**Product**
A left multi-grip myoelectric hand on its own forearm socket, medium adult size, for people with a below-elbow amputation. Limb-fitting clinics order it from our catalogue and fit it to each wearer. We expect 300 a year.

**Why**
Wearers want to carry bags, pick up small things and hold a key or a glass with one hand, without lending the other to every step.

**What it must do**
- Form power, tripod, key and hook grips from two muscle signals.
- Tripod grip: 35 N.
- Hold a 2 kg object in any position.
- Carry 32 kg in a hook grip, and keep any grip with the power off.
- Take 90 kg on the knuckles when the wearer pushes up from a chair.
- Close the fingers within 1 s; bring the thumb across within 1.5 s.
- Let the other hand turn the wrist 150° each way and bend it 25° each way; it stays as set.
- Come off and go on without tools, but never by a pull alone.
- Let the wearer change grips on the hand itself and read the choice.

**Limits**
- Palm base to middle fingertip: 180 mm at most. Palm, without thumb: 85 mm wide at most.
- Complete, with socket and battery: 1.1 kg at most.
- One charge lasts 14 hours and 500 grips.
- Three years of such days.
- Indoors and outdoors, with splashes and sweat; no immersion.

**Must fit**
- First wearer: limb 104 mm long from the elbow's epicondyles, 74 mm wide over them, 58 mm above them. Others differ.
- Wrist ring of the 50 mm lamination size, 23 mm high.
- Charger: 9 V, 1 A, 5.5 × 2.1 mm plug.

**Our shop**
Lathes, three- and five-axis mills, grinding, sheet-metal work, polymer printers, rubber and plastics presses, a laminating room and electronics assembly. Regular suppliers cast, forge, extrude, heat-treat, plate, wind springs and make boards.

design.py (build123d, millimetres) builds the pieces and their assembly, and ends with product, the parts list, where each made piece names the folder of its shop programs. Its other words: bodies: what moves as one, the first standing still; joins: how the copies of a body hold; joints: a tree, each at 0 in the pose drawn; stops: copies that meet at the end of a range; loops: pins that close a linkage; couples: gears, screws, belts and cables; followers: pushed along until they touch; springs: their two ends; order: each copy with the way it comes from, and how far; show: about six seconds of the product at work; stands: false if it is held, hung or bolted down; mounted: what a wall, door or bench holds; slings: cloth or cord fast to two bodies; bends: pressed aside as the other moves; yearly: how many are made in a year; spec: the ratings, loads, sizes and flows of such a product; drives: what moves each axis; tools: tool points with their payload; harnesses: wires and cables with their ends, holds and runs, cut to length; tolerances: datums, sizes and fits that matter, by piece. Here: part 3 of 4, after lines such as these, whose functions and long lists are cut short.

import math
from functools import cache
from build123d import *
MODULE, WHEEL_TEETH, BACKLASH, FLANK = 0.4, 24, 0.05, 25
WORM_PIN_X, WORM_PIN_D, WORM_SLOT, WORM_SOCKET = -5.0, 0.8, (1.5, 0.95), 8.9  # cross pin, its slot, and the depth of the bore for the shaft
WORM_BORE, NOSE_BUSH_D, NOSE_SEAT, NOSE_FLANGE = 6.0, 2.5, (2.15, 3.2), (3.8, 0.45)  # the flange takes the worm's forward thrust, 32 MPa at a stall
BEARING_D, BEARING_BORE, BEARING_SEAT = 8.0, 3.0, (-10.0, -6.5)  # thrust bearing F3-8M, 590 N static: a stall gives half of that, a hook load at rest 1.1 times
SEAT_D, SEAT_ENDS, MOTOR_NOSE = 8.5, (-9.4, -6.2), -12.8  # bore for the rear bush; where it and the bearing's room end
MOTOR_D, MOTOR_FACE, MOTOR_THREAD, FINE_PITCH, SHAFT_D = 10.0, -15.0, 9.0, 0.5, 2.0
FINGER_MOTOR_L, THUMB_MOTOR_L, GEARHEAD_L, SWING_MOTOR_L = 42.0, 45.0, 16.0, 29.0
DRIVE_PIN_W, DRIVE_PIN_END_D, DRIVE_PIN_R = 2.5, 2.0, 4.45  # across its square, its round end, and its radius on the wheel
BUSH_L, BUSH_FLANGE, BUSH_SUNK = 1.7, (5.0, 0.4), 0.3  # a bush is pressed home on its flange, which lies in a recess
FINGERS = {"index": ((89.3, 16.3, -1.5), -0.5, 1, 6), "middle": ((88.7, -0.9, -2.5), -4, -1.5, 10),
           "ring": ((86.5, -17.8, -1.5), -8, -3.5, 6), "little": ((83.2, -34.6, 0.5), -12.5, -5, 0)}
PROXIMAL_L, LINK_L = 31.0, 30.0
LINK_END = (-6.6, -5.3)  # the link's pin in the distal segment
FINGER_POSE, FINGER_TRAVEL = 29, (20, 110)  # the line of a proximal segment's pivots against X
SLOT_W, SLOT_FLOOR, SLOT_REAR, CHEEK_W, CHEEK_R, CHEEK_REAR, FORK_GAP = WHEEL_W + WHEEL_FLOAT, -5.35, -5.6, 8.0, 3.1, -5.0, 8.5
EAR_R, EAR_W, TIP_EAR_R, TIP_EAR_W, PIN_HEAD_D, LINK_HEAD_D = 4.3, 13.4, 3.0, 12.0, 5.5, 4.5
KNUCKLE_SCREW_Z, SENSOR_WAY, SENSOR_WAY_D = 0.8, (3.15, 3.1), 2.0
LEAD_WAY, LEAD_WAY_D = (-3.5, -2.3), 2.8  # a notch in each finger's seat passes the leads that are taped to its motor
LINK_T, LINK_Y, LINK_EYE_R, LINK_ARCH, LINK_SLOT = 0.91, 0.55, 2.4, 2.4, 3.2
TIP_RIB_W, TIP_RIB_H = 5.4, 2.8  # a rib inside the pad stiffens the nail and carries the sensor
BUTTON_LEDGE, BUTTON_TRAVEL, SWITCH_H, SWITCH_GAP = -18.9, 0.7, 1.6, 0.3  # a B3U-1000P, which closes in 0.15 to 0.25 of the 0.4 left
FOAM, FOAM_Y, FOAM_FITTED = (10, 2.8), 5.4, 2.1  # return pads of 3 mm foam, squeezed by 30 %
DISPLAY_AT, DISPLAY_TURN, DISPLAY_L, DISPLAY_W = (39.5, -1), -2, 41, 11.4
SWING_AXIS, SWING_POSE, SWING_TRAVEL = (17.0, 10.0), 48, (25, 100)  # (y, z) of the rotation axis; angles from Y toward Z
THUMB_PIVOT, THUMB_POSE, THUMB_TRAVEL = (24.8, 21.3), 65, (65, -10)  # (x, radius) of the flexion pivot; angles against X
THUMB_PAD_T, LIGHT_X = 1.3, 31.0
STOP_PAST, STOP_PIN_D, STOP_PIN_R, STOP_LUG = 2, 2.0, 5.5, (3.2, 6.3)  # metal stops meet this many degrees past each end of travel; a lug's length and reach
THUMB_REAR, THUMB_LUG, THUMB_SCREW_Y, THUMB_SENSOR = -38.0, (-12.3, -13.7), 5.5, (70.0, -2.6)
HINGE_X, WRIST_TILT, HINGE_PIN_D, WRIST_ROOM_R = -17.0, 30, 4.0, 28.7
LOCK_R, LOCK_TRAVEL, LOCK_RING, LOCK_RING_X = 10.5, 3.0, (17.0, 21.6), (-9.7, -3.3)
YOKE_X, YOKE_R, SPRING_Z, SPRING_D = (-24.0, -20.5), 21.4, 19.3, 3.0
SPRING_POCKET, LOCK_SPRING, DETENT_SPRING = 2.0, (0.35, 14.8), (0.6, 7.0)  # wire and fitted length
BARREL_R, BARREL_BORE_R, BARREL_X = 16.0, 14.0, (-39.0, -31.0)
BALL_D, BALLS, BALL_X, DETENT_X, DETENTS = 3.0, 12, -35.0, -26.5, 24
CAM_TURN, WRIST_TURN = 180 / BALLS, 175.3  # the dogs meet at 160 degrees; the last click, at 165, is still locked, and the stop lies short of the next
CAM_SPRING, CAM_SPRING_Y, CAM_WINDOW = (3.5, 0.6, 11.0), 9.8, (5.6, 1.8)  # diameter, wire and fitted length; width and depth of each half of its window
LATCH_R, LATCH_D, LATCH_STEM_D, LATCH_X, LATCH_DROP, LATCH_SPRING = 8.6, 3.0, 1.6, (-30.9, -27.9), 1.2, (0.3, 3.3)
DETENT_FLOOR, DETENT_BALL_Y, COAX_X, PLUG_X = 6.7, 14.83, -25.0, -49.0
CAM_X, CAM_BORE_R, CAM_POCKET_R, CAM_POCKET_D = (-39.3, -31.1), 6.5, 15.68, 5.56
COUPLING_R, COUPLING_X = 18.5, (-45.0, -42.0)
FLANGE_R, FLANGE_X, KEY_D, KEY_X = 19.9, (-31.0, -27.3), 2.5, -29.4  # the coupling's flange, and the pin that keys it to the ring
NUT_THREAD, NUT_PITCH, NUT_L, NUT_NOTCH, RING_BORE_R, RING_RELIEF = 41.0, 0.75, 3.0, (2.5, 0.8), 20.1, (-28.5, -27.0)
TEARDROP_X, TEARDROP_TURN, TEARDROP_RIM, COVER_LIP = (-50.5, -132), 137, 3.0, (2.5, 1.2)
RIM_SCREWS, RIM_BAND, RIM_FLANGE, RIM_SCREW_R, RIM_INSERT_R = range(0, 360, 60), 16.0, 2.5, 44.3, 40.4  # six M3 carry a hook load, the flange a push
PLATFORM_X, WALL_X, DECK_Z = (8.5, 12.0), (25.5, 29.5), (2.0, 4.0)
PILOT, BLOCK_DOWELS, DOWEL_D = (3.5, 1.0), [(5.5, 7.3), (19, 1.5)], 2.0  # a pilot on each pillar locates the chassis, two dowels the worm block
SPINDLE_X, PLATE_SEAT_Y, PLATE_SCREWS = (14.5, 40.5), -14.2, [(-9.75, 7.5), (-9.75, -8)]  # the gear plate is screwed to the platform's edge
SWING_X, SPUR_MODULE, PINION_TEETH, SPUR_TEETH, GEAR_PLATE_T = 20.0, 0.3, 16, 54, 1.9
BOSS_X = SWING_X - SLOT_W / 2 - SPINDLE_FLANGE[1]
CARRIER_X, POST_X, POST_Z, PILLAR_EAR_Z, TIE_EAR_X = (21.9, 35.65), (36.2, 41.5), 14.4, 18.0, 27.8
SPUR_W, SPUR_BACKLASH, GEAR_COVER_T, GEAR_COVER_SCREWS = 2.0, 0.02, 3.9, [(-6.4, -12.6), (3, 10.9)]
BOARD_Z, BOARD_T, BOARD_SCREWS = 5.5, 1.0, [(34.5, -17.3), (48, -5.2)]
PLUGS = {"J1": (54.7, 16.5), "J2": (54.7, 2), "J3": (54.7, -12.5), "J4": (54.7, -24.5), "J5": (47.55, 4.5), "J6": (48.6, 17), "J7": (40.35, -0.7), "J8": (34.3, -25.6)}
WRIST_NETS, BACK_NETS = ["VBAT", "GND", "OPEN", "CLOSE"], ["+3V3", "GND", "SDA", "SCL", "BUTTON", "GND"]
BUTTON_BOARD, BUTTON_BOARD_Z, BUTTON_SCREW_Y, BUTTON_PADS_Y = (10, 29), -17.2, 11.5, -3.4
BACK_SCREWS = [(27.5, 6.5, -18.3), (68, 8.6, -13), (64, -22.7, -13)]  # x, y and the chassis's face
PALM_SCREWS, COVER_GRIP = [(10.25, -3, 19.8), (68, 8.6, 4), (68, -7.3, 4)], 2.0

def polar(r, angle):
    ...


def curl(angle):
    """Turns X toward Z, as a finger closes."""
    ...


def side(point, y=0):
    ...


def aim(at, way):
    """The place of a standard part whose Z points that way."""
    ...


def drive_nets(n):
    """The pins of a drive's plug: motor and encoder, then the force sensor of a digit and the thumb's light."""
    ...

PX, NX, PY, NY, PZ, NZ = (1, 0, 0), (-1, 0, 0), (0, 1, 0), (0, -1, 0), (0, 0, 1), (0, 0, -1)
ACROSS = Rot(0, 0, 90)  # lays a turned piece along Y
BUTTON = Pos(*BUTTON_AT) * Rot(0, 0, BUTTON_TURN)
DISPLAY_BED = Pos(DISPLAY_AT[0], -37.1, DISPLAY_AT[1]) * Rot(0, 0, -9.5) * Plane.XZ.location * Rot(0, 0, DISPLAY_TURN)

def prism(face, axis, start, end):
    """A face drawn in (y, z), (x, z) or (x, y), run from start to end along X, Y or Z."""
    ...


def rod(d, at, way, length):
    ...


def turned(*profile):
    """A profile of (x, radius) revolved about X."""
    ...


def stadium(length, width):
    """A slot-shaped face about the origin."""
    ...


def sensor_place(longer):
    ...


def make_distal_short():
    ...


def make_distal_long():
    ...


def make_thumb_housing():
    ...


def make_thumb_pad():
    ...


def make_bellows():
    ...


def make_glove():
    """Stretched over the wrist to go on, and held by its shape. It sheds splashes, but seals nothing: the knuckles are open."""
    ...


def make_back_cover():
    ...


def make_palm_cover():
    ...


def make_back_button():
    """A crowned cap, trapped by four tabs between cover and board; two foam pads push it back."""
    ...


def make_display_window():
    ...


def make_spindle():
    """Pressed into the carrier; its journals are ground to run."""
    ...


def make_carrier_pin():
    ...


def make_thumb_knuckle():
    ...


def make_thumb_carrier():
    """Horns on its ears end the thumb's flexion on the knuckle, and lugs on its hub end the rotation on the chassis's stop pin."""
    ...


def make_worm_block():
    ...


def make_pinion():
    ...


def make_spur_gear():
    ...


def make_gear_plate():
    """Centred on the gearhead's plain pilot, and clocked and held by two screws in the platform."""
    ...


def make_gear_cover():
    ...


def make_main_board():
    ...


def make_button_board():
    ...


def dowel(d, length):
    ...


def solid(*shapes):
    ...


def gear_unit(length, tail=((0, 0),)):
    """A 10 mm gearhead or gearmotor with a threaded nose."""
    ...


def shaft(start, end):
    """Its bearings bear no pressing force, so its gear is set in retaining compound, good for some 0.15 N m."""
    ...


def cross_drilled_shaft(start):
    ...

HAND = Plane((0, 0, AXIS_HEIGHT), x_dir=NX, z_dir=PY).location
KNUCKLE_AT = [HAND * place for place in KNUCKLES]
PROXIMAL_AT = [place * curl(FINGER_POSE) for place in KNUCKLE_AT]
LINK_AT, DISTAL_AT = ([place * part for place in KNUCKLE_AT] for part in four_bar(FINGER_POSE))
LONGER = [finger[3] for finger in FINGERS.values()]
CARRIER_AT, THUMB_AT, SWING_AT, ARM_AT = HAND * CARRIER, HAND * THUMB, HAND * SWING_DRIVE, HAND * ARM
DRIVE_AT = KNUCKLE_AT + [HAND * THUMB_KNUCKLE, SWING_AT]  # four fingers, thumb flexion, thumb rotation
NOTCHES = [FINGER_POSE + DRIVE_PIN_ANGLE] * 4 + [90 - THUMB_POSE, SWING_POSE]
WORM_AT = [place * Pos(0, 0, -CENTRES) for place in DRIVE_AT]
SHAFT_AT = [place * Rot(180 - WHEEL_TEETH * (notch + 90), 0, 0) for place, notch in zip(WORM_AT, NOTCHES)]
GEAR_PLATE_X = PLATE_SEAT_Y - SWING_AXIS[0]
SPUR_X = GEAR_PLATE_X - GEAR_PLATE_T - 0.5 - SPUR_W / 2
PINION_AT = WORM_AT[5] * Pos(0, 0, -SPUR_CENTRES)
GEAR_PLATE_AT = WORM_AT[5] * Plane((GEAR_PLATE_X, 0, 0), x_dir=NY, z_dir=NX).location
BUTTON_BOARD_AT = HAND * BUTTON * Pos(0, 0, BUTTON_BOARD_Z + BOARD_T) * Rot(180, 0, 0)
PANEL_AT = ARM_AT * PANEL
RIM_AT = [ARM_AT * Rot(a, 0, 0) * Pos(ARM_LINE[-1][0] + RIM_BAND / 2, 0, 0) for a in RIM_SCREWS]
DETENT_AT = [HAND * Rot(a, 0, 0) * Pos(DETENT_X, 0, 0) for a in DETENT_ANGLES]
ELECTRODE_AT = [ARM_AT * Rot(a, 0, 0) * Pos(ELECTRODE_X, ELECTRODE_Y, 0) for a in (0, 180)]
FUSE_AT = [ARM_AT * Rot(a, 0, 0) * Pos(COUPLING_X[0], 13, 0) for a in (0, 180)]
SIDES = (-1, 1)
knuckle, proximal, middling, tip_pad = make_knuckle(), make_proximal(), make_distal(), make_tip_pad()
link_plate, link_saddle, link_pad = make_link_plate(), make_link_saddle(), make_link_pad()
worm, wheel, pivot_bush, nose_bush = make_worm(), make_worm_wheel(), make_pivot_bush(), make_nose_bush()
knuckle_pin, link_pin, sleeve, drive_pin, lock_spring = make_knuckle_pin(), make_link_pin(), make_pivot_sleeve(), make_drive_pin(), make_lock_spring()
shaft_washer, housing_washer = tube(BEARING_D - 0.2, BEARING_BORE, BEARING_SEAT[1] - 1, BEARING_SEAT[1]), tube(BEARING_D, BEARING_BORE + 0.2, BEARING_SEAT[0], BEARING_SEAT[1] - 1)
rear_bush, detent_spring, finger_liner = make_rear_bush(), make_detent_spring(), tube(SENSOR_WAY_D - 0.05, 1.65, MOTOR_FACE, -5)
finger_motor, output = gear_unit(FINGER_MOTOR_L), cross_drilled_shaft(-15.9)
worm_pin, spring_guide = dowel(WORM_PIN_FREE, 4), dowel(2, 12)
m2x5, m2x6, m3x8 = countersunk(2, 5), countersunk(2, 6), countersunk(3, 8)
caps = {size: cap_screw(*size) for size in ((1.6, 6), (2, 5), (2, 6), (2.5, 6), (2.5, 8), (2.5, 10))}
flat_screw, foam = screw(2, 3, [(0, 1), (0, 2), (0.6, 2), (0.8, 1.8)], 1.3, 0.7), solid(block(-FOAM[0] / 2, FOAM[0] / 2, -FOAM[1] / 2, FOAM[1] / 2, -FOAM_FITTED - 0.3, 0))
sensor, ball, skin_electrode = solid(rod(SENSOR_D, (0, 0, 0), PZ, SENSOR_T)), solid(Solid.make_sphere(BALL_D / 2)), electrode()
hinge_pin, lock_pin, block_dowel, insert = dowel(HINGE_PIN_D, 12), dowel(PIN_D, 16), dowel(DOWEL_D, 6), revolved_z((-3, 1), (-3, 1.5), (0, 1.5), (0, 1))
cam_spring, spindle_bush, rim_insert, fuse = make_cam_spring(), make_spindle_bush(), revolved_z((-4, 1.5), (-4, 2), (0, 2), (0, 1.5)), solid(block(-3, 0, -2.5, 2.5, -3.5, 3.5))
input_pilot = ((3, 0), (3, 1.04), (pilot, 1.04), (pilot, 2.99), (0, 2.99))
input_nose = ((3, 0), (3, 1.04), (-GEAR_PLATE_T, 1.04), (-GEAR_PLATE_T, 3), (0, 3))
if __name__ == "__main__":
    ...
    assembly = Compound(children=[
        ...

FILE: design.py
        *[place * knuckle for place in KNUCKLE_AT],  # Knuckle
        *[place * Pos(0, *SENSOR_WAY) * finger_liner for place in KNUCKLE_AT],  # Finger liner
        *[place * aim((MOTOR_FACE, 0, KNUCKLE_SCREW_Z), NX) * caps[2.5, 8] for place in KNUCKLE_AT],  # Knuckle screw
        *[place * proximal for place in PROXIMAL_AT],  # Proximal
        *[place * middling for place in DISTAL_AT[::2]],  # Distal
        DISTAL_AT[1] * make_distal_long(),  # Distal long-1
        DISTAL_AT[3] * make_distal_short(),  # Distal short-1
        *[place * Pos(longer, 0, 0) * tip_pad for place, longer in zip(DISTAL_AT, LONGER)],  # Tip pad
        *[place * sensor_place(longer) * sensor for place, longer in zip(DISTAL_AT, LONGER)],  # Force sensor
        THUMB_AT * side(THUMB_SENSOR) * sensor,  # Force sensor-5
        *[place * Pos(0, y, 0) * Rot(90, 0, 0) * link_plate for place in LINK_AT for y in (-LINK_Y, LINK_Y + LINK_T)],  # Link plate
        *[place * link_saddle for place in LINK_AT],  # Link saddle
        *[place * link_pad for place in LINK_AT],  # Link pad
        *[place * ACROSS * sleeve for place in LINK_AT + DISTAL_AT],  # Pivot sleeve
        *[place * aim((0, s * TIP_EAR_W / 2, 0), (0, s, 0)) * m2x5 for place in LINK_AT + DISTAL_AT for s in SIDES],  # Sleeve screw
        *[place * side(LINK_END) * ACROSS.inverse() * link_pin for place in DISTAL_AT],  # Link pin
        *[place * side(LINK_END) * aim((0, -CHEEK_W / 2, 0), NY) * m2x5 for place in DISTAL_AT],  # Link screw
        *[place * ACROSS * knuckle_pin for place in DRIVE_AT[:5]],  # Knuckle pin
        *[place * aim((0, EAR_W / 2 + 0.2, 0), PY) * m2x5 for place in DRIVE_AT[:5]],  # Pin screw
        *[place * curl(notch) * Pos(DRIVE_PIN_R, 0, 0) * ACROSS * drive_pin for place, notch in zip(DRIVE_AT[:5], NOTCHES)],  # Drive pin
        *[place * Rot(0, 0, -90 * s) * Pos(BUSH_SUNK - CHEEK_W / 2, 0, 0) * pivot_bush for place in DRIVE_AT[:5] + DISTAL_AT for s in SIDES],  # Pivot bush
        CARRIER_AT * Pos(BOSS_X, 0, 0) * Rot(0, 0, 180) * spindle_bush,  # Spindle bush-1
        CARRIER_AT * Pos(POST_X[0], 0, 0) * spindle_bush,  # Spindle bush-2
        *[place * curl(notch) * ACROSS.inverse() * wheel for place, notch in zip(DRIVE_AT, NOTCHES)],  # Worm wheel
        *[place * worm for place in SHAFT_AT],  # Worm
        *[place * Pos(WORM_PIN_X, 0, -2) * worm_pin for place in SHAFT_AT],  # Worm pin
        *[place * Pos(NOSE_SEAT[0], 0, 0) * nose_bush for place in WORM_AT],  # Nose bush
        *[place * Pos(MOTOR_NOSE, 0, 0) * rear_bush for place in WORM_AT],  # Rear bush
        *[place * shaft_washer for place in WORM_AT],  # Bearing shaft ring
        *[place * housing_washer for place in WORM_AT],  # Bearing housing ring
        *[place * finger_motor for place in WORM_AT[:4]],  # Finger motor
        *[place * output for place in SHAFT_AT[:4]],  # Finger motor shaft
        WORM_AT[4] * gear_unit(THUMB_MOTOR_L),  # Thumb motor-1
        SHAFT_AT[4] * output,  # Thumb motor shaft-1
        DRIVE_AT[4] * make_thumb_knuckle(),  # Thumb knuckle-1
        THUMB_AT * make_thumb_housing(),  # Thumb housing-1
        *[DRIVE_AT[4] * side(THUMB_LUG) * aim((0, s * THUMB_SCREW_Y, 0), (0, s, 0)) * m2x5 for s in SIDES],  # Thumb screw
        THUMB_AT * make_thumb_pad(),  # Thumb pad-1
        THUMB_AT * Pos(LIGHT_X, 0, 0) * solid(prism(stadium(8.1, 3.1), "Z", -17.1, -15)),  # Thumb light-1
        CARRIER_AT * make_thumb_carrier(),  # Thumb carrier-1
        CARRIER_AT * make_spindle(),  # Spindle-1
        CARRIER_AT * Pos(CARRIER_X[0], 0, DRIVE_PIN_R) * Rot(0, 0, 180) * make_carrier_pin(),  # Carrier pin-1
        HAND * aim((POST_X[0] - 3.2, SWING_AXIS[0], SWING_AXIS[1] - STOP_PIN_R), PX) * dowel(STOP_PIN_D, 8),  # Stop pin-1
        *[HAND * aim((PLATFORM_X[0], *at), PX) * block_dowel for at in BLOCK_DOWELS],  # Block dowel
        CARRIER_AT * make_bellows(),  # Bellows-1
        SWING_AT * make_worm_block(),  # Worm block-1
        WORM_AT[5] * (gear_unit(GEARHEAD_L, input_pilot) - rod(2.08, (-10, 0, 0), NX, 25)),  # Gearhead-1
        SHAFT_AT[5] * cross_drilled_shaft(-22),  # Gearhead output-1
        WORM_AT[5] * shaft(SPUR_X - 1.2, -22.5),  # Gearhead input-1
        WORM_AT[5] * Pos(SPUR_X, 0, 0) * make_spur_gear(),  # Spur gear-1
        PINION_AT * Pos(SPUR_X, 0, 0) * Rot(90, 0, 0) * make_pinion(),  # Pinion-1
        PINION_AT * Pos(GEAR_PLATE_X, 0, 0) * solid(turned(*input_nose, (0, MOTOR_D / 2), (SWING_MOTOR_L, MOTOR_D / 2), (SWING_MOTOR_L, 0))),  # Rotation motor-1
        PINION_AT * shaft(SPUR_X - 1.2, GEAR_PLATE_X + 2.9),  # Rotation motor shaft-1
        GEAR_PLATE_AT * make_gear_plate(),  # Gear plate-1
        *[GEAR_PLATE_AT * Pos(*at, GEAR_PLATE_T) * caps[2, 6] for at in PLATE_SCREWS],  # Gear plate screw
        GEAR_PLATE_AT * Pos(0, 0, GEAR_PLATE_T) * make_gear_cover(),  # Gear cover-1
        *[GEAR_PLATE_AT * Pos(*at, GEAR_PLATE_T + GEAR_COVER_T) * caps[1.6, 6] for at in GEAR_COVER_SCREWS],  # Gear cover screw
        HAND * Pos(0, 0, BOARD_Z) * make_main_board(),  # Main board-1
        *[HAND * Pos(*at, BOARD_Z + BOARD_T) * caps[2, 5] for at in BOARD_SCREWS],  # Board screw
        BUTTON_BOARD_AT * make_button_board(),  # Button board-1
        *[BUTTON_BOARD_AT * aim((0, s * BUTTON_SCREW_Y, 0), NZ) * flat_screw for s in SIDES],  # Button board screw
        *[HAND * BUTTON * Pos(0, s * BUTTON_SCREW_Y, BUTTON_BOARD_Z) * insert for s in SIDES],  # Cover insert
        *[HAND * BUTTON * Pos(0, s * FOAM_Y, BUTTON_BOARD_Z) * foam for s in SIDES],  # Return pad
        HAND * BUTTON * make_back_button(),  # Back button-1
        HAND * make_display_window(),  # Display window-1
        HAND * DISPLAY_BED * solid(prism(stadium(DISPLAY_L - 0.8, DISPLAY_W - 1.2), "Z", -1.2, 0)),  # Display-1
        HAND * make_back_cover(),  # Back cover-1
        HAND * make_palm_cover(),  # Palm cover-1
        *[HAND * aim((x, y, face + way * COVER_GRIP), (0, 0, way)) * m2x6 for screws, way in ((BACK_SCREWS, -1), (PALM_SCREWS, 1)) for x, y, face in screws],  # Cover screw
        HAND * make_glove(),  # Glove-1
    ])


# ---------------------------------------------------------------- The product
def point(place, *at):
    return list((place * Pos(*(at or (0, 0, 0)))).position)


def way(place, direction):
    return list((place * Pos(*direction)).position - place.position)


def copies(name, *numbers):
    return [f"{name}-{n}" for n in numbers]


def put(names, place=None, direction=None, travel=30, **more):
    step = {"put": [names] if isinstance(names, str) else names, **more}
    if isinstance(direction, list):
        return {**step, "path": [way(place, move) for move in direction]}
    return {**step, "from": way(place, direction), "travel": travel} if place else step


def group(name, *steps):
    return {"group": name, "steps": list(steps)}


def hinge(name, on, moves, place, axis, travel=None, at=(), **more):
    return {"name": name, "type": "hinge", "on": on, "moves": moves, "at": point(place, *at), "axis": way(place, axis), **({"range": list(travel)} if travel else {}), **more}


def made(material, finish, *names):
    return {name: {"folder": name.lower().replace(" ", "_"), "material": material, "finish": finish} for name in names}


def bought(what, *names, **more):
    return {name: {"bought": what, **more} for name in names}


def thread(d, pitch, start, end, male=True, along=PX):
    return [{"male": male, "d": d, "pitch": pitch, "from": list(Vector(along) * start), "to": list(Vector(along) * end)}]


NAMES = list(FINGERS)
DRIVES = NAMES + ["thumb", "thumb rotation"]
DISTALS = ["Distal-1", "Distal long-1", "Distal-2", "Distal short-1"]
HOUSINGS = copies("Knuckle", 1, 2, 3, 4) + ["Thumb knuckle-1", "Worm block-1"]
CASES = copies("Finger motor", 1, 2, 3, 4) + ["Thumb motor-1", "Gearhead-1"]
OUTPUTS = copies("Finger motor shaft", 1, 2, 3, 4) + ["Thumb motor shaft-1", "Gearhead output-1"]
MOTOR = "10 mm, 6 V 3 W, 12200 rpm, 5.1 mNm and 1.1 A at stall, with encoder"
FINGER_MOTOR, THUMB_MOTOR = (f"coreless gear motor {MOTOR}, planetary {ratio}:1 with steel gears, 0.2 Nm intermittent" for ratio in (32, 48))  # threaded nose and cross hole to order
SWING_MOTOR = f"coreless motor {MOTOR}"
GEARHEAD, COAX = "planetary gearbox 10 mm, 16:1, steel gears, 0.2 Nm intermittent, with input shaft", "coaxial wrist plug and socket, slip ring with 4 bands, 5 A, 7 A for seconds"
NOSE = thread(MOTOR_THREAD, FINE_PITCH, MOTOR_FACE, MOTOR_NOSE)
GLOSS, SATIN, RUBBER = "#0c0c0c paint", "#141414 paint", "#262826 rubber"

pieces = {
    **made("aluminium 7075-T6", "aluminium", "Knuckle", "Thumb knuckle", "Thumb carrier", "Worm block", "Chassis", "Platform", "Rocker", "Yoke", "Lock ring"),
    **made("aluminium 6061-T6", "aluminium", "Socket ring", "Gear plate"),
    **made("stainless steel 316", "stainless steel", "Proximal"),
    **made("stainless steel 303", "stainless steel", "Pinion", "Coupling nut"),
    **made("stainless steel 304", "stainless steel", "Disconnect"),
    **made("stainless spring steel 301", "stainless steel", "Link plate", "Lock spring", "Detent spring", "Cam spring", "Latch spring"),
    **made("stainless steel 420", "stainless steel", "Drive pin", "Carrier pin", "Spindle", "Knuckle pin", "Link pin", "Pivot sleeve", "Coupling", "Cam ring"),
    **made("tool steel O1", "blackened steel", "Worm"),
    **made("case-hardening steel 16MnCr5", "blackened steel", "Worm wheel"),
    **made("phosphor bronze", "bronze", "Pivot bush", "Spindle bush", "Nose bush", "Rear bush", "Latch pin"),
    **made("brass C360", "brass", "Spur gear"),
    **made("PA12", GLOSS, "Back cover", "Palm cover", "Thumb housing", "Back button"),
    **made("PA12", SATIN, "Distal", "Distal long", "Distal short", "Collar", "Forearm cover", "Panel cover", "Teardrop cover"),
    **made("PA12", "black plastic", "Link saddle", "Wrist dome", "Gear cover", "Inner socket"),
    **made("PA12", "#c4c4c2 paint", "Forearm core"),
    **made("PA12", "#3a3634 paint", "Switch panel"),
    **made("FR4", "green plastic", "Main board", "Button board"),
    **made("resin", "clear", "Display window"),
    **made("rubber EPDM", RUBBER, "Glove", "Bellows"),
    **made("rubber NBR", RUBBER, "Tip pad", "Thumb pad", "Link pad"),
    **bought(FINGER_MOTOR, "Finger motor", finish="steel", grams=20, threads=NOSE),
    **bought(FINGER_MOTOR, "Finger motor shaft", finish="steel", grams=0.3),
    **bought(THUMB_MOTOR, "Thumb motor", finish="steel", grams=21, threads=NOSE),
    **bought(THUMB_MOTOR, "Thumb motor shaft", finish="steel", grams=0.3),
    **bought(SWING_MOTOR, "Rotation motor", finish="steel", grams=13, threads=thread(6, FINE_PITCH, 0, -GEAR_PLATE_T)),
    **bought(SWING_MOTOR, "Rotation motor shaft", finish="steel", grams=0.18),
    **bought(GEARHEAD, "Gearhead", finish="steel", grams=7, threads=NOSE),
    **bought(GEARHEAD, "Gearhead input", "Gearhead output", finish="steel", grams=0.4),
    **bought("thrust ball bearing F3-8M, 3 x 8 x 3.5", "Bearing shaft ring", "Bearing housing ring", finish="steel", grams=0.45),
    **bought(COAX, "Coaxial plug", finish="black plastic", grams=4, threads=thread(12, 1, COUPLING_X[0], -41)),
    **bought(COAX, "Coaxial socket", finish="black plastic", grams=4, threads=thread(10, 0.75, BARREL_X[1], COAX_X)),
    **bought("force-sensing resistor film, 5 mm, with solder tabs", "Force sensor", finish="#b88a3a plastic", grams=0.01),
    **bought("white LED bar 8 x 3, 3 V 5 mA, with solder tabs", "Thumb light", finish="white plastic", grams=0.1),
    **bought("electronic-paper strip display 40 x 10, 3.3 V, I2C", "Display", finish="#dcdcda plastic", grams=1),
    **bought("lithium-ion battery pack 7.4 V 2200 mAh, two cells, with protection, charge control, fuse and thermistor", "Battery", finish="#2a4f9a plastic", grams=92),
    **bought("myoelectric skin electrode 27 x 18 x 10, 90 to 450 Hz, 7.4 V", "Electrode", finish="grey plastic", grams=4.4),
    **bought("resettable PTC fuse, holds 0.1 A, trips at 0.2 A, 30 V", "Electrode fuse", finish="#c8a020 plastic", grams=0.2),
    **bought("latching push switch 10 mm, 12 V 5 A, 7 A for seconds", "Power switch", finish="#4a403c plastic", grams=4, threads=thread(10, 0.75, 0, -7, along=PZ)),
    **bought("panel nut M10x0.75, 12 across", "Switch nut", finish="steel", grams=0.7, threads=thread(10, 0.75, 0, 2, False, PZ)),
    **bought("panel nut M8x1, 10 across", "Charging socket nut", finish="steel", grams=0.6, threads=thread(8, 1, 0, 2, False, PZ)),
    **bought("low-head screw M2x3", "Button board screw", finish="stainless steel", grams=0.15, threads=thread(2, 0.4, 0, -3, along=PZ)),
    **bought("self-adhesive foam pad 10 x 2.8", "Return pad", finish="foam", material="foam", grams=0.01),
    **bought("thin-wall nylon sleeve 1.95 x 1.65", "Finger liner", finish="black plastic", material="PA6", grams=0.01),
    **bought("thin-wall nylon sleeve 3.95 x 3.6", "Wrist liner", finish="black plastic", material="PA6", grams=0.04),
    **bought("JACK 5.5x2.1", "Charging socket"), **bought("FOOT 10x3", "Battery pad"), **bought("INSERT M2x3", "Cover insert"), **bought("INSERT M3x4", "Socket insert"),
    **bought("BALL 3", "Coupling ball", "Detent ball"),
    **bought("ISO10642 M2x5", "Sleeve screw", "Link screw", "Pin screw", "Thumb screw", finish="stainless steel"), **bought("ISO10642 M3x8", "Socket screw", finish="stainless steel"),
    **bought("ISO10642 M2x6", "Cover screw"), **bought("ISO10642 M3x8", "Wrist screw"),
    **bought("ISO4762 M1.6x6", "Gear cover screw"), **bought("ISO4762 M2x5", "Board screw"), **bought("ISO4762 M2x6", "Dome screw", "Gear plate screw"),

    **bought("ISO4762 M2.5x6", "Yoke screw", "Block screw"), **bought("ISO4762 M2.5x8", "Knuckle screw"), **bought("ISO4762 M2.5x10", "Pillar screw"),
    **bought("ISO10642 M2.5x20", "Tie screw"),
    **bought("coiled spring pin ISO 8750 0.8 x 4", "Worm pin", finish="steel", grams=0.01),
    **bought("coiled spring pin ISO 8748 5 x 5", "Dog", finish="steel", grams=0.5), **bought("coiled spring pin ISO 8748 3 x 12", "Cam dog", finish="steel", grams=0.4),
    **bought("ISO2338 2x12", "Spring guide"), **bought("ISO2338 2x6", "Block dowel"),
    **{name: {"bought": f"hardened dowel pin ISO 8734 {d} x {length}", "finish": "stainless steel", "grams": grams}
       for name, d, length, grams in (("Stop pin", 2, 8, 0.2), ("Coupling key", 2.5, 4, 0.15), ("Lock pin", 3, 16, 0.9), ("Hinge pin", 4, 12, 1.2))},
}
pieces["Disconnect"]["set"] = True
pieces["Coupling nut"]["threads"] = thread(NUT_THREAD, NUT_PITCH, FLANGE_X[1], FLANGE_X[1] + NUT_L)
pieces["Socket ring"]["threads"] = thread(NUT_THREAD, NUT_PITCH, YOKE_X[0] - 0.2, RING_RELIEF[1], male=False)

bodies = {
    "forearm": ["Forearm core-1"],
    # The coupling balls ride with the wrist, but are free to move in and out in their holes
    "wrist": ["Disconnect-1", "Yoke-1", "Coaxial socket-1", "Wrist dome-1", *copies("Coupling ball", *range(1, BALLS + 1)), *copies("Yoke screw", 1, 2, 3, 4),
              *copies("Hinge pin", 1, 2), *copies("Dome screw", 1, 2), *copies("Lock spring", 1, 2), *copies("Spring guide", 1, 2), *copies("Cam spring", 1, 2), "Latch spring-1"],
    "cam ring": ["Cam ring-1", "Cam dog-1"],
    "latch": ["Latch pin-1"],
    "collar": ["Collar-1", "Lock ring-1", *copies("Lock pin", 1, 2)],
    "palm": ["Chassis-1", "Rocker-1", "Wrist liner-1", "Platform-1", "Tie screw-1", "Block screw-1", "Rotation motor-1", "Gear plate-1", "Gear cover-1", "Main board-1", "Button board-1",
             "Display window-1", "Display-1", "Back cover-1", "Palm cover-1", "Glove-1", "Bellows-1", *copies("Wrist screw", 1, 2, 3), *copies("Pillar screw", 1, 2), *copies("Spindle bush", 1, 2),
             "Stop pin-1", *copies("Block dowel", 1, 2), *copies("Gear plate screw", 1, 2),
             *copies("Gear cover screw", 1, 2), *copies("Board screw", 1, 2), *copies("Button board screw", 1, 2), *copies("Cover screw", *range(1, 7)), *copies("Cover insert", 1, 2), *copies("Return pad", 1, 2)],
    "button": ["Back button-1"],
    "carrier": ["Thumb carrier-1", "Spindle-1", "Carrier pin-1", "Worm wheel-5", "Worm wheel-6", "Knuckle pin-5", "Pin screw-5", "Drive pin-5"],
    "thumb": ["Thumb housing-1", "Thumb pad-1", "Thumb light-1", "Force sensor-5", *copies("Thumb screw", 1, 2), *copies("Pivot bush", 9, 10)],
    "spur gear": ["Spur gear-1", "Gearhead input-1"],
    "pinion": ["Pinion-1", "Rotation motor shaft-1"],
}
# Every screw in metal, the coupling's nut and each motor's nose is set with removable threadlocker. The wrist's balls run in MoS2 grease.
# The worm sets take lithium EP grease without MoS2 or PTFE: its friction of 0.11 is 1.5 times what they need to lock.
joins = [
    ["Forearm cover-1", "Forearm core-1", "glue"], ["Panel cover-1", "Forearm core-1", "glue"], ["Switch panel-1", "Forearm core-1", "glue"], ["Socket ring-1", "Forearm core-1", "glue"],
    ["Teardrop cover-1", "Forearm core-1", "glue"], ["Coupling key-1", "Socket ring-1", "press"], ["Stop pin-1", "Chassis-1", "press"],
    ["Battery pad-1", "Inner socket-1", "glue"], ["Dog-1", "Coupling-1", "press"], ["Cam dog-1", "Cam ring-1", "press"], ["Collar-1", "Lock ring-1", "glue"],
    ["Spindle bush-1", "Platform-1", "press"], ["Spindle bush-2", "Chassis-1", "press"], ["Spindle-1", "Thumb carrier-1", "press"], ["Carrier pin-1", "Thumb carrier-1", "glue"],
    ["Drive pin-5", "Thumb carrier-1", "press"], ["Spur gear-1", "Gearhead input-1", "glue"], ["Pinion-1", "Rotation motor shaft-1", "glue"],
    ["Thumb pad-1", "Thumb housing-1", "glue"], ["Thumb light-1", "Thumb housing-1", "glue"], ["Force sensor-5", "Thumb housing-1", "glue"],
    ["Display-1", "Display window-1", "glue"], ["Display window-1", "Back cover-1", "glue"], ["Wrist liner-1", "Rocker-1", "glue"],
    ["Bellows-1", "Glove-1", "glue"], ["Bellows-1", "Thumb housing-1", "glue"],  # primer and a cyanoacrylate for EPDM, on the sole and in the cuff; the boot is cut off and renewed at a service
    *([f"Socket insert-{n}", "Inner socket-1", "press"] for n in range(1, len(RIM_SCREWS) + 1)),  # all inserts are knurled and set with heat
    *([f"{name}-{n}", other, how] for n in (1, 2) for name, other, how in (("Electrode", "Inner socket-1", "glue"), ("Cover insert", "Back cover-1", "press"), ("Return pad", "Button board-1", "glue"),
                                                                           ("Hinge pin", "Yoke-1", "press"), ("Spring guide", "Yoke-1", "glue"), ("Lock pin", "Lock ring-1", "press"),
                                                                           ("Block dowel", "Platform-1", "glue"), ("Electrode fuse", "Coupling-1", "glue"))),
    *([f"Pivot bush-{2 * k + n}", other, "glue" if other in DISTALS else "press"] for k, other in enumerate(HOUSINGS[:5] + DISTALS) for n in (1, 2)),
]
joints = [
    hinge("wrist rotation", "forearm", "wrist", HAND, PX, (-WRIST_TURN, WRIST_TURN), (BALL_X, 0, 0), holds_by=["Detent ball-1", "Coupling-1"]),  # all six detents share the hold
    hinge("release cam", "wrist", "cam ring", HAND, PX, (-CAM_TURN, CAM_TURN), (BALL_X, 0, 0)),
    {"name": "latch", "type": "slide", "on": "wrist", "moves": "latch", "at": point(HAND, LATCH_X[0] + 1.5, 0, -LATCH_R), "axis": way(HAND, NX), "range": [-0.5, 0]},  # with the hand on
    {"name": "collar", "type": "slide", "on": "wrist", "moves": "collar", "at": point(HAND, HINGE_X + LOCK_R, 0, 0), "axis": way(HAND, NX), "range": [0, LOCK_TRAVEL]},
    hinge("wrist flexion", "wrist", "palm", HAND, NY, (-WRIST_TILT, WRIST_TILT), (HINGE_X, 0, 0), after={"collar": LOCK_TRAVEL}, holds_by=["Lock pin-1", "Rocker-1"]),
    {"name": "button", "type": "slide", "on": "palm", "moves": "button", "at": point(HAND * BUTTON, 0, 0, BUTTON_LEDGE), "axis": way(HAND, PZ), "range": [0, BUTTON_TRAVEL]},
    hinge("thumb rotation", "palm", "carrier", CARRIER_AT, PX, (a - SWING_POSE for a in SWING_TRAVEL), (THUMB_PIVOT[0], 0, 0)),
    hinge("thumb", "carrier", "thumb", DRIVE_AT[4], PY, (THUMB_POSE - a for a in THUMB_TRAVEL)),
    hinge("spur gear", "palm", "spur gear", WORM_AT[5], PX, None, (SPUR_X, 0, 0)),
    hinge("pinion", "palm", "pinion", PINION_AT, PX, None, (SPUR_X, 0, 0)),
]
couples, loops, order = [], [], []
followers = [{"joint": "release cam", "between": ["Cam dog-1", "Dog-1"], "pushed": True}, {"joint": "latch", "between": ["Latch pin-1", "Coupling-1"], "toward": 1}]
springs = [{"copy": f"Lock spring-{n}", "from": ["wrist", point(HAND, YOKE_X[1] - SPRING_POCKET, 0, s * SPRING_Z)],
            "to": ["collar", point(HAND, LOCK_RING_X[0] + SPRING_POCKET, 0, s * SPRING_Z)]} for n, s in enumerate(SIDES, 1)]
springs += [{"copy": f"Cam spring-{n}", "from": ["wrist", point(HAND, CAM_X[1] + 0.05, s * CAM_SPRING_Y, -CAM_SPRING[2] / 2)],
             "to": ["cam ring", point(HAND, CAM_X[1] + 0.05, s * CAM_SPRING_Y, CAM_SPRING[2] / 2)], "window": True} for n, s in enumerate(SIDES, 1)]
springs.append({"copy": "Latch spring-1", "from": ["wrist", point(HAND, LATCH_X[1] + LATCH_SPRING[1], 0, -LATCH_R)], "to": ["latch", point(HAND, LATCH_X[1], 0, -LATCH_R)]})

for n, place in enumerate(DETENT_AT, 1):
    name = f"detent {n}"
    bodies["wrist"].append(f"Detent spring-{n}")
    bodies[name] = [f"Detent ball-{n}"]
    joints.append({"name": name, "type": "slide", "on": "wrist", "moves": name, "at": point(place, 0, DETENT_BALL_Y, 0), "axis": way(place, PY), "range": [-0.5, 0]})
    followers.append({"joint": name, "between": [f"Detent ball-{n}", "Coupling-1"], "toward": 1})
    springs.append({"copy": f"Detent spring-{n}", "from": ["wrist", point(place, 0, DETENT_FLOOR, 0)], "to": [name, point(place, 0, DETENT_FLOOR + DETENT_SPRING[1], 0)]})

for n, (name, housing, case, output_shaft, place) in enumerate(zip(DRIVES, HOUSINGS, CASES, OUTPUTS, WORM_AT), 1):
    carrier_body = "thumb" if name == "thumb" else "palm"
    bodies[carrier_body] += [housing, case, f"Bearing housing ring-{n}", f"Nose bush-{n}", f"Rear bush-{n}"]
    bodies[f"{name} worm"] = [f"Worm-{n}", f"Worm pin-{n}", output_shaft, f"Bearing shaft ring-{n}"]
    joins += [[f"Nose bush-{n}", housing, "press"], [f"Worm pin-{n}", output_shaft, "press"]]
    joints.append(hinge(f"{name} worm", carrier_body, f"{name} worm", place, PX, None, (BEARING_SEAT[1], 0, 0)))
    couples.append({"follows": f"{name} worm", "drive": name, "ratio": -WHEEL_TEETH, "between": [f"Worm-{n}", f"Worm wheel-{n}"]})
    order.append(group(f"{name} drive", put(f"Worm-{n}"), put([f"Bearing shaft ring-{n}", f"Bearing housing ring-{n}"], place, NX, 10), put(f"Rear bush-{n}", place, NX, 10),
                       put([case, output_shaft] + ["Gearhead input-1"] * (case == "Gearhead-1"), place, NX, 12), put(f"Worm pin-{n}", SHAFT_AT[n - 1], PZ, 10)))
couples += [{"follows": "spur gear", "drive": "thumb rotation worm", "ratio": 16, "between": ["Gearhead input-1", "Gearhead output-1"], "unit": True},
            {"follows": "pinion", "drive": "spur gear", "ratio": -SPUR_TEETH / PINION_TEETH, "between": ["Pinion-1", "Spur gear-1"]}]


def knuckle_steps(n, fork):
    """Bushes, drive, wheel, the fork that it turns, and their pins."""
    place = DRIVE_AT[n - 1]
    return [put(HOUSINGS[n - 1]), put(f"Pivot bush-{2 * n - 1}", place, NY, 10), put(f"Pivot bush-{2 * n}", place, PY, 10), put(f"Nose bush-{n}", place, NX, 45),
            put(f"@{DRIVES[n - 1]} drive", place, NX, 45), put(f"Worm wheel-{n}", place, [(0, 0, 1), (15, 0, 0)]), put(fork, place, (0.9, 0, 0.42), 20),
            put(f"Knuckle pin-{n}", place, NY, 20), put(f"Pin screw-{n}", place, PY, 10), put(f"Drive pin-{n}", place, PY, 20)]


for n, (name, tip, base, link, end) in enumerate(zip(NAMES, DISTALS, KNUCKLE_AT, LINK_AT, DISTAL_AT), 1):
    plates, root_screws, joint_screws = copies("Link plate", 2 * n - 1, 2 * n), copies("Sleeve screw", 2 * n - 1, 2 * n), copies("Sleeve screw", 2 * n + 7, 2 * n + 8)
    bodies["palm"] += [f"Knuckle screw-{n}", f"Finger liner-{n}", f"Pivot sleeve-{n}", *root_screws, *copies("Pivot bush", 2 * n - 1, 2 * n)]
    bodies[f"{name} proximal"] = [f"Proximal-{n}", f"Worm wheel-{n}", f"Knuckle pin-{n}", f"Pin screw-{n}", f"Drive pin-{n}", f"Pivot sleeve-{n + 4}", *joint_screws]
    bodies[f"{name} distal"] = [tip, f"Tip pad-{n}", f"Force sensor-{n}", f"Link pin-{n}", f"Link screw-{n}", *copies("Pivot bush", 2 * n + 9, 2 * n + 10)]
    bodies[f"{name} link"] = [*plates, f"Link saddle-{n}", f"Link pad-{n}"]
    joins += [[f"Drive pin-{n}", f"Proximal-{n}", "press"], [f"Finger liner-{n}", f"Knuckle-{n}", "glue"], [f"Tip pad-{n}", tip, "glue"], [f"Force sensor-{n}", tip, "glue"], *([copy, f"Link saddle-{n}", "glue"] for copy in (*plates, f"Link pad-{n}"))]
    joints += [hinge(name, "palm", f"{name} proximal", base, NY, (a - FINGER_POSE for a in FINGER_TRAVEL)),
               hinge(f"{name} distal", f"{name} proximal", f"{name} distal", end, NY), hinge(f"{name} link", "palm", f"{name} link", link, NY)]
    loops.append({"between": [f"{name} link", f"{name} distal"], "at": point(link, LINK_L, 0, 0), "axis": way(link, NY)})
    order += [group(f"{name} link", put(f"Link saddle-{n}"), put(plates, link, NZ, 12), put(f"Link pad-{n}", link, [(-3, 0, 3), (0, 0, 10)])),
              group(f"{name} tip", put(tip), put(f"Pivot bush-{2 * n + 9}", end, NY, 10), put(f"Pivot bush-{2 * n + 10}", end, PY, 10), put(f"Force sensor-{n}", end, PZ, 15),
                    put(f"Tip pad-{n}", end, PZ, 15), put(f"@{name} link", link, NX, 15), put(f"Link pin-{n}", end, PY, 15), put(f"Link screw-{n}", end, NY, 10)),
              group(name, *knuckle_steps(n, f"Proximal-{n}"), put(f"Finger liner-{n}", base, NX, 55), put(f"@{name} tip", base, (0.6, 0, 0.8)), put(copies("Pivot sleeve", n, n + 4), base, PY, 20),
                    put([root_screws[0], joint_screws[0]], base, NY, 10), put([root_screws[1], joint_screws[1]], base, PY, 10))]

BALL_WAYS = [(0, *polar(1, 360 * k / BALLS)) for k in range(BALLS)]
order += [
    group("thumb shell", put("Thumb housing-1"), put("Thumb light-1", THUMB_AT, NZ, 10), put("Force sensor-5", THUMB_AT, PZ, 10), put("Thumb pad-1", THUMB_AT, (0.3, 0, 0.95), 25)),
    group("thumb", *knuckle_steps(5, "Thumb carrier-1"), put(["Spindle-1", "Carrier pin-1"], HAND, NX, 40), put("@thumb shell", THUMB_AT, PX, 60),
          put("Thumb screw-1", DRIVE_AT[4], NY, 12), put("Thumb screw-2", DRIVE_AT[4], PY, 12)),
    group("rotation unit", put("Worm block-1"), put("Nose bush-6", SWING_AT, NX), put("@thumb rotation drive", SWING_AT, NX), put("Gear plate-1", SWING_AT, NX, 10),
          put(["Rotation motor-1", "Rotation motor shaft-1"], SWING_AT, [(4.7, 0, 0), (0, 0, -15)]), put("Spur gear-1", SWING_AT, NX, 10), put("Pinion-1", SWING_AT, NX, 10),
          put("Gear cover-1", SWING_AT, NX, 10), put(copies("Gear cover screw", 1, 2), SWING_AT, NX, 12)),
    group("fingers", put("Chassis-1"), put(["Spindle bush-2", "Stop pin-1"], HAND, NX, 20),
          *(step for n, (name, place) in enumerate(zip(NAMES, KNUCKLE_AT), 1) for step in (put(f"@{name}", place, PX, 55), put(f"Knuckle screw-{n}", place, [(-8.5, 0, 0), (0, 0, 25)])))),
    group("display", put("Display window-1"), put("Display-1", HAND, PY, 10)),
    group("switch", put("Button board-1"), put(copies("Return pad", 1, 2), HAND, NZ, 10)),
    group("back", put("Back cover-1"), put(copies("Cover insert", 1, 2), HAND, PZ), put("Back button-1", HAND, PZ), put("@switch", HAND, PZ), put(copies("Button board screw", 1, 2), HAND, PZ), put("@display", HAND, NY, 15)),
    group("cam", put("Cam ring-1"), put("Cam dog-1", HAND, NX, 15)),
    group("hand", put("Disconnect-1"), put(["Cam spring-1", "Cam spring-2", "Latch spring-1"], HAND, NX), put("Latch pin-1", HAND, NX), put("@cam", HAND, NX), put("Coaxial socket-1", HAND, NX),
          *(put(f"Coupling ball-{k}", HAND, out, 10) for k, out in enumerate(BALL_WAYS, 1)),
          *(put(f"Detent {part}-{n}", place, PY, 15) for n, place in enumerate(DETENT_AT, 1) for part in ("spring", "ball")),
          put("Yoke-1", HAND, PX), put(copies("Yoke screw", 1, 2, 3, 4), HAND, PX), put("Rocker-1", HAND, PX), put("Wrist liner-1", HAND, PX),
          put("Hinge pin-1", HAND, NY, 20), put("Hinge pin-2", HAND, PY, 20), put(copies("Spring guide", 1, 2), HAND, PX, 40), put(copies("Lock spring", 1, 2), HAND, PX, 40), put("Lock ring-1", HAND, PX),
          put("Lock pin-1", HAND, NY, 20), put("Lock pin-2", HAND, PY, 20), put("Wrist dome-1", HAND, PX), put(copies("Dome screw", 1, 2), HAND, PX), put("Collar-1", HAND, PX, 35),
          put("Platform-1", HAND, PX), put(copies("Wrist screw", 1, 2, 3), HAND, PX), put(["Spindle bush-1", "Block dowel-1", "Block dowel-2"], HAND, PX),
          put("@rotation unit", HAND, PX), put("Block screw-1", HAND, PX), put(copies("Gear plate screw", 1, 2), HAND, NY, 12), put("Worm wheel-6", HAND, PZ, 20),
          put("@thumb", HAND, PX, 40), put("@fingers", HAND, PX, 60), put(["Pillar screw-1", "Pillar screw-2", "Tie screw-1"], HAND, PX, 25),
          put("Main board-1", HAND, [(0, 0, 1), (2, 0, 0), (0, 0, 15)]), put(copies("Board screw", 1, 2), HAND, PZ, 16), put("@back", HAND, NZ), put(copies("Cover screw", 1, 2, 3), HAND, NZ, 15),
          put("Palm cover-1", HAND, PZ, 80), put(copies("Cover screw", 4, 5, 6), HAND, PZ, 20),
          put("Glove-1", HAND, NX, 125), put("Bellows-1", THUMB_AT, PX, 120)),
    group("panel", put("Switch panel-1"), put(["Power switch-1", "Charging socket-1"], PANEL_AT, PZ, 20), put(["Switch nut-1", "Charging socket nut-1"], PANEL_AT, NZ, 20)),
    group("coupling", put("Coupling-1"), put("Dog-1", HAND, NX, 10), put("Coaxial plug-1", HAND, NX), put(copies("Electrode fuse", 1, 2), HAND, NX, 10)),
    group("ring", put("Socket ring-1"), put("Coupling key-1", HAND, PZ, 10)),
    group("socket", put("Inner socket-1"), *(put(f"Socket insert-{n}", place, PZ, 10) for n, place in enumerate(RIM_AT, 1)),
          *(put(f"Electrode-{n}", place, PY, 20) for n, place in enumerate(ELECTRODE_AT, 1)), put("Battery pad-1", HAND, PX, 10)),
    group("forearm", put("Forearm core-1"), put("@ring", HAND, PX), put("Forearm cover-1", HAND, PX, 180), put("Panel cover-1", ARM_AT, PZ, 50), put("Teardrop cover-1", ARM_AT * Rot(TEARDROP_TURN, 0, 0), PZ),
          put("Battery-1", HAND, NX, 190), put("@panel", PANEL_AT, PZ), put("@socket", HAND, NX, 110), *(put(f"Socket screw-{n}", place, PZ, 14) for n, place in enumerate(RIM_AT, 1)),
          put("@coupling", HAND, PX, 40), put("Coupling nut-1", HAND, PX)),
    put("@hand"),
    # The balls are loose in their holes, and until this step ends the latch pin keeps the cam ring turned, with its pockets under them
    put("@forearm", HAND, NX, aside={**{f"Coupling ball-{k}": way(HAND, tuple(-1.05 * c for c in out)) for k, out in enumerate(BALL_WAYS, 1)},
                                     **{f"Detent ball-{n}": way(place, (0, -0.4, 0)) for n, place in enumerate(DETENT_AT, 1)}}),
]


# ---------------------------------------------------------------- Wiring
# VBAT   7.4 V from the pack through the power switch and two bands of the coaxial plug to J7: 2 A rated, 4.9 A with four fingers stalled, 6.5 A with all six.
#        The firmware (not part of this design) cuts a stalled motor after half a second. Each electrode is fed through a 0.1 A resettable fuse at the plug.
# +3V3   from regulator U4, 60 mA: controller U5, six encoders, five force sensors, thumb light, display and back button.
# CHG    9 V, 1 A from the charging socket to the pack's own charge control.
# Index and middle motors: bridge U1, J1 and J2. Ring and little: U2, J3 and J4. Thumb and its rotation: U3, J5 and J6. The limits are 1.2, 1 and 0.6 A,
# on AWG28 leads (1.6 A) and Pico-Clasp contacts (2 A); J6 is a JST SH (1 A).
# Encoders and force sensors reach U5 by their motor's plug, the electrodes by the other two bands and J7, button and display by J8.
# The worms hold without current, so there are no brakes; the power switch cuts all drives.
FINE, MOTOR_LEAD = "AWG32 PTFE flex", "AWG28 PTFE flex"
MOTOR_COLOURS, MOTOR_AMPS = ["red", "black", "orange", "brown", "yellow", "green"], [0.35, 0.35, 0.01, 0.01, 0.01, 0.01]
PICO_CLASP, PICO_LOCK = {"amps": 2, "mm2": 0.08}, {"amps": 5.5, "mm2": 0.34}  # the contacts for AWG28 and AWG22


def terminal(copy, by, place, at, out, row=PY, **more):
    return {"on": copy, "by": by, "at": point(place, *at), "out": way(place, out), "row": way(place, row), **more}


def leads(copy, place, at, out, row=PY, by="lead", **more):
    return terminal(copy, by, place, at, out, row, pitch=0.8, **more)


def dab(copy, place, at, along=PX, by="glue", **more):
    return {"by": by, "on": copy, "at": point(place, *at), "along": way(place, along), **more}


def drive_wires(n):
    ends = [f"motor.{k}" for k in range(1, 7)] + ["sensor.1", "sensor.2", "light.1", "light.2"]
    return [[net, f"plug.{k}", end, f"{MOTOR_LEAD if k < 3 else FINE} {colour}", amps]
            for k, (net, end, colour, amps) in enumerate(zip(drive_nets(n), ends, MOTOR_COLOURS + ["black"] * 4, MOTOR_AMPS + [0.01] * 4), 1)]


def plug(n, **more):
    return {"board": "Main board-1", "ref": f"J{n}", "after": "Board screw-1", **more}


def finger_harness(n, to_motor, to_knuckle):
    base, middle, tip, longer = KNUCKLE_AT[n - 1], PROXIMAL_AT[n - 1], DISTAL_AT[n - 1], LONGER[n - 1]
    return {"name": NAMES[n - 1].capitalize() + " finger", "after": f"Force sensor-{n}",
            "ends": {"plug": plug(n, **PICO_CLASP, fitted_in_place=True, keyed="its leads reach only their own socket"), "motor": leads(CASES[n - 1], WORM_AT[n - 1] * Rot(35, 0, 0), (-54, 0, MOTOR_D / 2), (0.7, 0, 0.7), after=f"@{NAMES[n - 1]} tip"),
                     "sensor": leads(f"Force sensor-{n}", tip, (15.6 + longer, 0.2, TIP_RIB_H - 3.2), (-1, 0, -0.4), by="solder")},
            "holds": {"case": dab(CASES[n - 1], base, (-36, *LEAD_WAY), NX, "tape", after=f"@{NAMES[n - 1]} tip"), "bar": dab("Chassis-1", base, (MOTOR_FACE - 0.5, *SENSOR_WAY), after=f"Knuckle screw-{n}"),
                      "proximal": dab(f"Proximal-{n}", middle, (13, 3.4, -4), after=f"Drive pin-{n}"), "distal": dab(DISTALS[n - 1], tip, (10.7 + longer, 0.2, -2.6), (1, -0.1, 0.6))},
            "runs": [["plug", to_motor, point(HAND, 64, PLUGS[f"J{n}"][1] - 2 * (n > 2), 5), "case", 20, "motor"],
                     ["plug", to_knuckle, "bar", 31, point(base, -6, *SENSOR_WAY), point(base, 2, 2.8, 4), "proximal", 36 + longer, point(tip, -6, 2.5, 1), point(tip, -2.2, 2.5, -3), point(tip, 7 + longer, 1.4, -4.6), "distal", 4, "sensor"]],
            "wires": drive_wires(n)}


def electrode_harness(n, net):
    place, arm = ELECTRODE_AT[n - 1], ARM_AT * Rot(180 * (n - 1), 0, 0)
    return {"name": f"Electrode {n}", "after": "Battery pad-1",
            "ends": {"skin": terminal(f"Electrode-{n}", "JST SH 3", place, (13.5, 5.2, 0), PX, PZ, keyed="numbered sleeves"), "wrist": terminal("Coaxial plug-1", "JST SH 3", arm, (PLUG_X, 5.4, 0), NX, PZ, keyed="numbered sleeves"),
                     "fuse": terminal(f"Electrode fuse-{n}", "solder", FUSE_AT[n - 1], (-3, 0, 0), NX, PZ, pitch=2.5)},
            "holds": {"cup": dab("Inner socket-1", arm, (-154, 0, 6.3), PX, "tape"), "fork": {"at": point(arm, -63, 9, 7), "along": way(arm, (0.8, 0, -0.6))}},
            "runs": [{"via": ["skin", 76, point(arm, -186, 30, 2), point(arm, -168, 23, 5), "cup", 150, point(arm, -140, 8, 13), point(arm, -95, 16, 14), point(arm, -72, 8, 13.5), "fork"], "cover": "twisted"},
                     ["fork", 16, "wrist"], ["fork", 18, "fuse"]],
            "wires": [[name, a, b, f"AWG30 PTFE {colour}", 0.01] for name, a, b, colour in
                      (("VBAT", "wrist.1", "fuse.1", "red"), (f"VEL{n}", "fuse.2", "skin.1", "red"), (net, "skin.2", "wrist.2", "grey"), ("GND", "skin.3", "wrist.3", "black"))]}


harnesses = [
    *(finger_harness(n, *lengths) for n, lengths in enumerate(((22, 17), (23, 17), (25, 15), (26, 12)), 1)),
    # The leads of light and sensor are fixed in the housing, the motor's on the motor. They first meet at the root, once the housing is on.
    {"name": "Thumb", "after": "Force sensor-5",
     "ends": {"plug": plug(5, **PICO_CLASP, fitted_in_place=True), "motor": leads("Thumb motor-1", THUMB_AT, (57, 0.8, -12.2), (-0.9, 0, -0.4), by="solder", after="Carrier pin-1"),
              "sensor": leads("Force sensor-5", THUMB_AT, (THUMB_SENSOR[0] - 4.4, 0, -2.7), (-0.42, 0, -1), by="solder"), "light": leads("Thumb light-1", THUMB_AT, (LIGHT_X + 3, 0, -15), (-0.9, 0.2, 0.3), by="solder")},
     "holds": {"post": dab("Chassis-1", HAND, (39, 11.7, 13), NX, after="Board screw-1"), "root": dab("Thumb housing-1", THUMB_AT, (13, 7.8, -7.3), after="Thumb screw-2"),
               "case": dab("Thumb motor-1", THUMB_AT, (44, 2.6, -12.7), PX, "tape", after="Carrier pin-1")},
     "runs": [["plug", 18, point(HAND, 46.5, 7.5, 17), "post", 50, point(CARRIER_AT, 22, -9.5, 14), "root", 34, point(THUMB_AT, 22, 7.2, -8), point(THUMB_AT, 34, 2.9, -13.8), "case", 13, "motor"],
              ["root", 25, point(THUMB_AT, 21, 6.4, -10.5), point(THUMB_AT, 27, 2.4, -13.9), "light"],
              ["root", 68, point(THUMB_AT, 21, 6.4, -10.5), point(THUMB_AT, 28, 3, -13.8), point(THUMB_AT, 42, -2, -13.6), point(THUMB_AT, 59.5, -1.6, -13.4), "sensor"]],
     "wires": drive_wires(5)},
    {"name": "Thumb rotation", "after": "Board screw-1",
     "ends": {"plug": plug(6), "motor": leads("Rotation motor-1", PINION_AT, (GEAR_PLATE_X + SWING_MOTOR_L, 0, -2.5), PX, PY)},
     "holds": {"deck": dab("Chassis-1", HAND, (39, 22, 2.6), NX)},
     "runs": [["plug", 31, point(HAND, 48.6, 22, 17), point(HAND, 47, 25, 8), "deck", 28, point(HAND, 28, 20.5, -8), point(HAND, 22, 19, -10), "motor"]],
     "wires": drive_wires(6)},
    {"name": "Wrist", "after": "Hinge pin-2",
     "ends": {"plug": plug(7, **PICO_LOCK, fitted_in_place=True), "bands": terminal("Coaxial socket-1", "lead", HAND, (COAX_X, 0, 0), PX, pitch=1.2)},
     "holds": {"neck": dab("Wrist liner-1", HAND, (8, 0, -0.3))},
     "runs": [["bands", 37, "neck", 33, point(HAND, 13.3, 0, 3), point(HAND, 19, -0.5, 9.6), "plug"]],
     "wires": [[net, f"bands.{k}", f"plug.{k}", wire, amps] for k, (net, wire, amps) in
               enumerate(zip(WRIST_NETS, ("AWG22 PTFE flex red", "AWG22 PTFE flex black", "AWG26 PTFE flex grey", "AWG26 PTFE flex white"), (2, 2, 0.01, 0.01)), 1)]},
    {"name": "Back", "after": "@display",
     "ends": {"plug": plug(8, after="Cover screw-1", keyed="it reaches only the socket on its own side"), "button": {"board": "Button board-1", "ref": "J1"}, "display": leads("Display-1", HAND * DISPLAY_BED, (-4, 0, -1.2), (-0.8, 0, -0.6))},
     "holds": {"cover": dab("Back cover-1", HAND, (33, -22.5, -15.7), (-0.4, -1, 0.25))},
     "runs": [["button", 27, point(HAND, 40, -5, -12.5), point(HAND, 35.5, -14, -14.4), "cover", 38, point(HAND, 26, -30, -6), point(HAND, 23, -27, 4), "plug"], ["display", 25, point(HAND, 24, -29, 3), "plug"]],
     "wires": [[net, f"plug.{k}", end, f"{FINE} {colour}", 0.01] for k, (net, end, colour) in
               enumerate(zip(BACK_NETS, ("display.1", "display.2", "display.3", "display.4", "button.1", "button.2"), ("red", "black", "blue", "yellow", "white", "black")), 1)]},
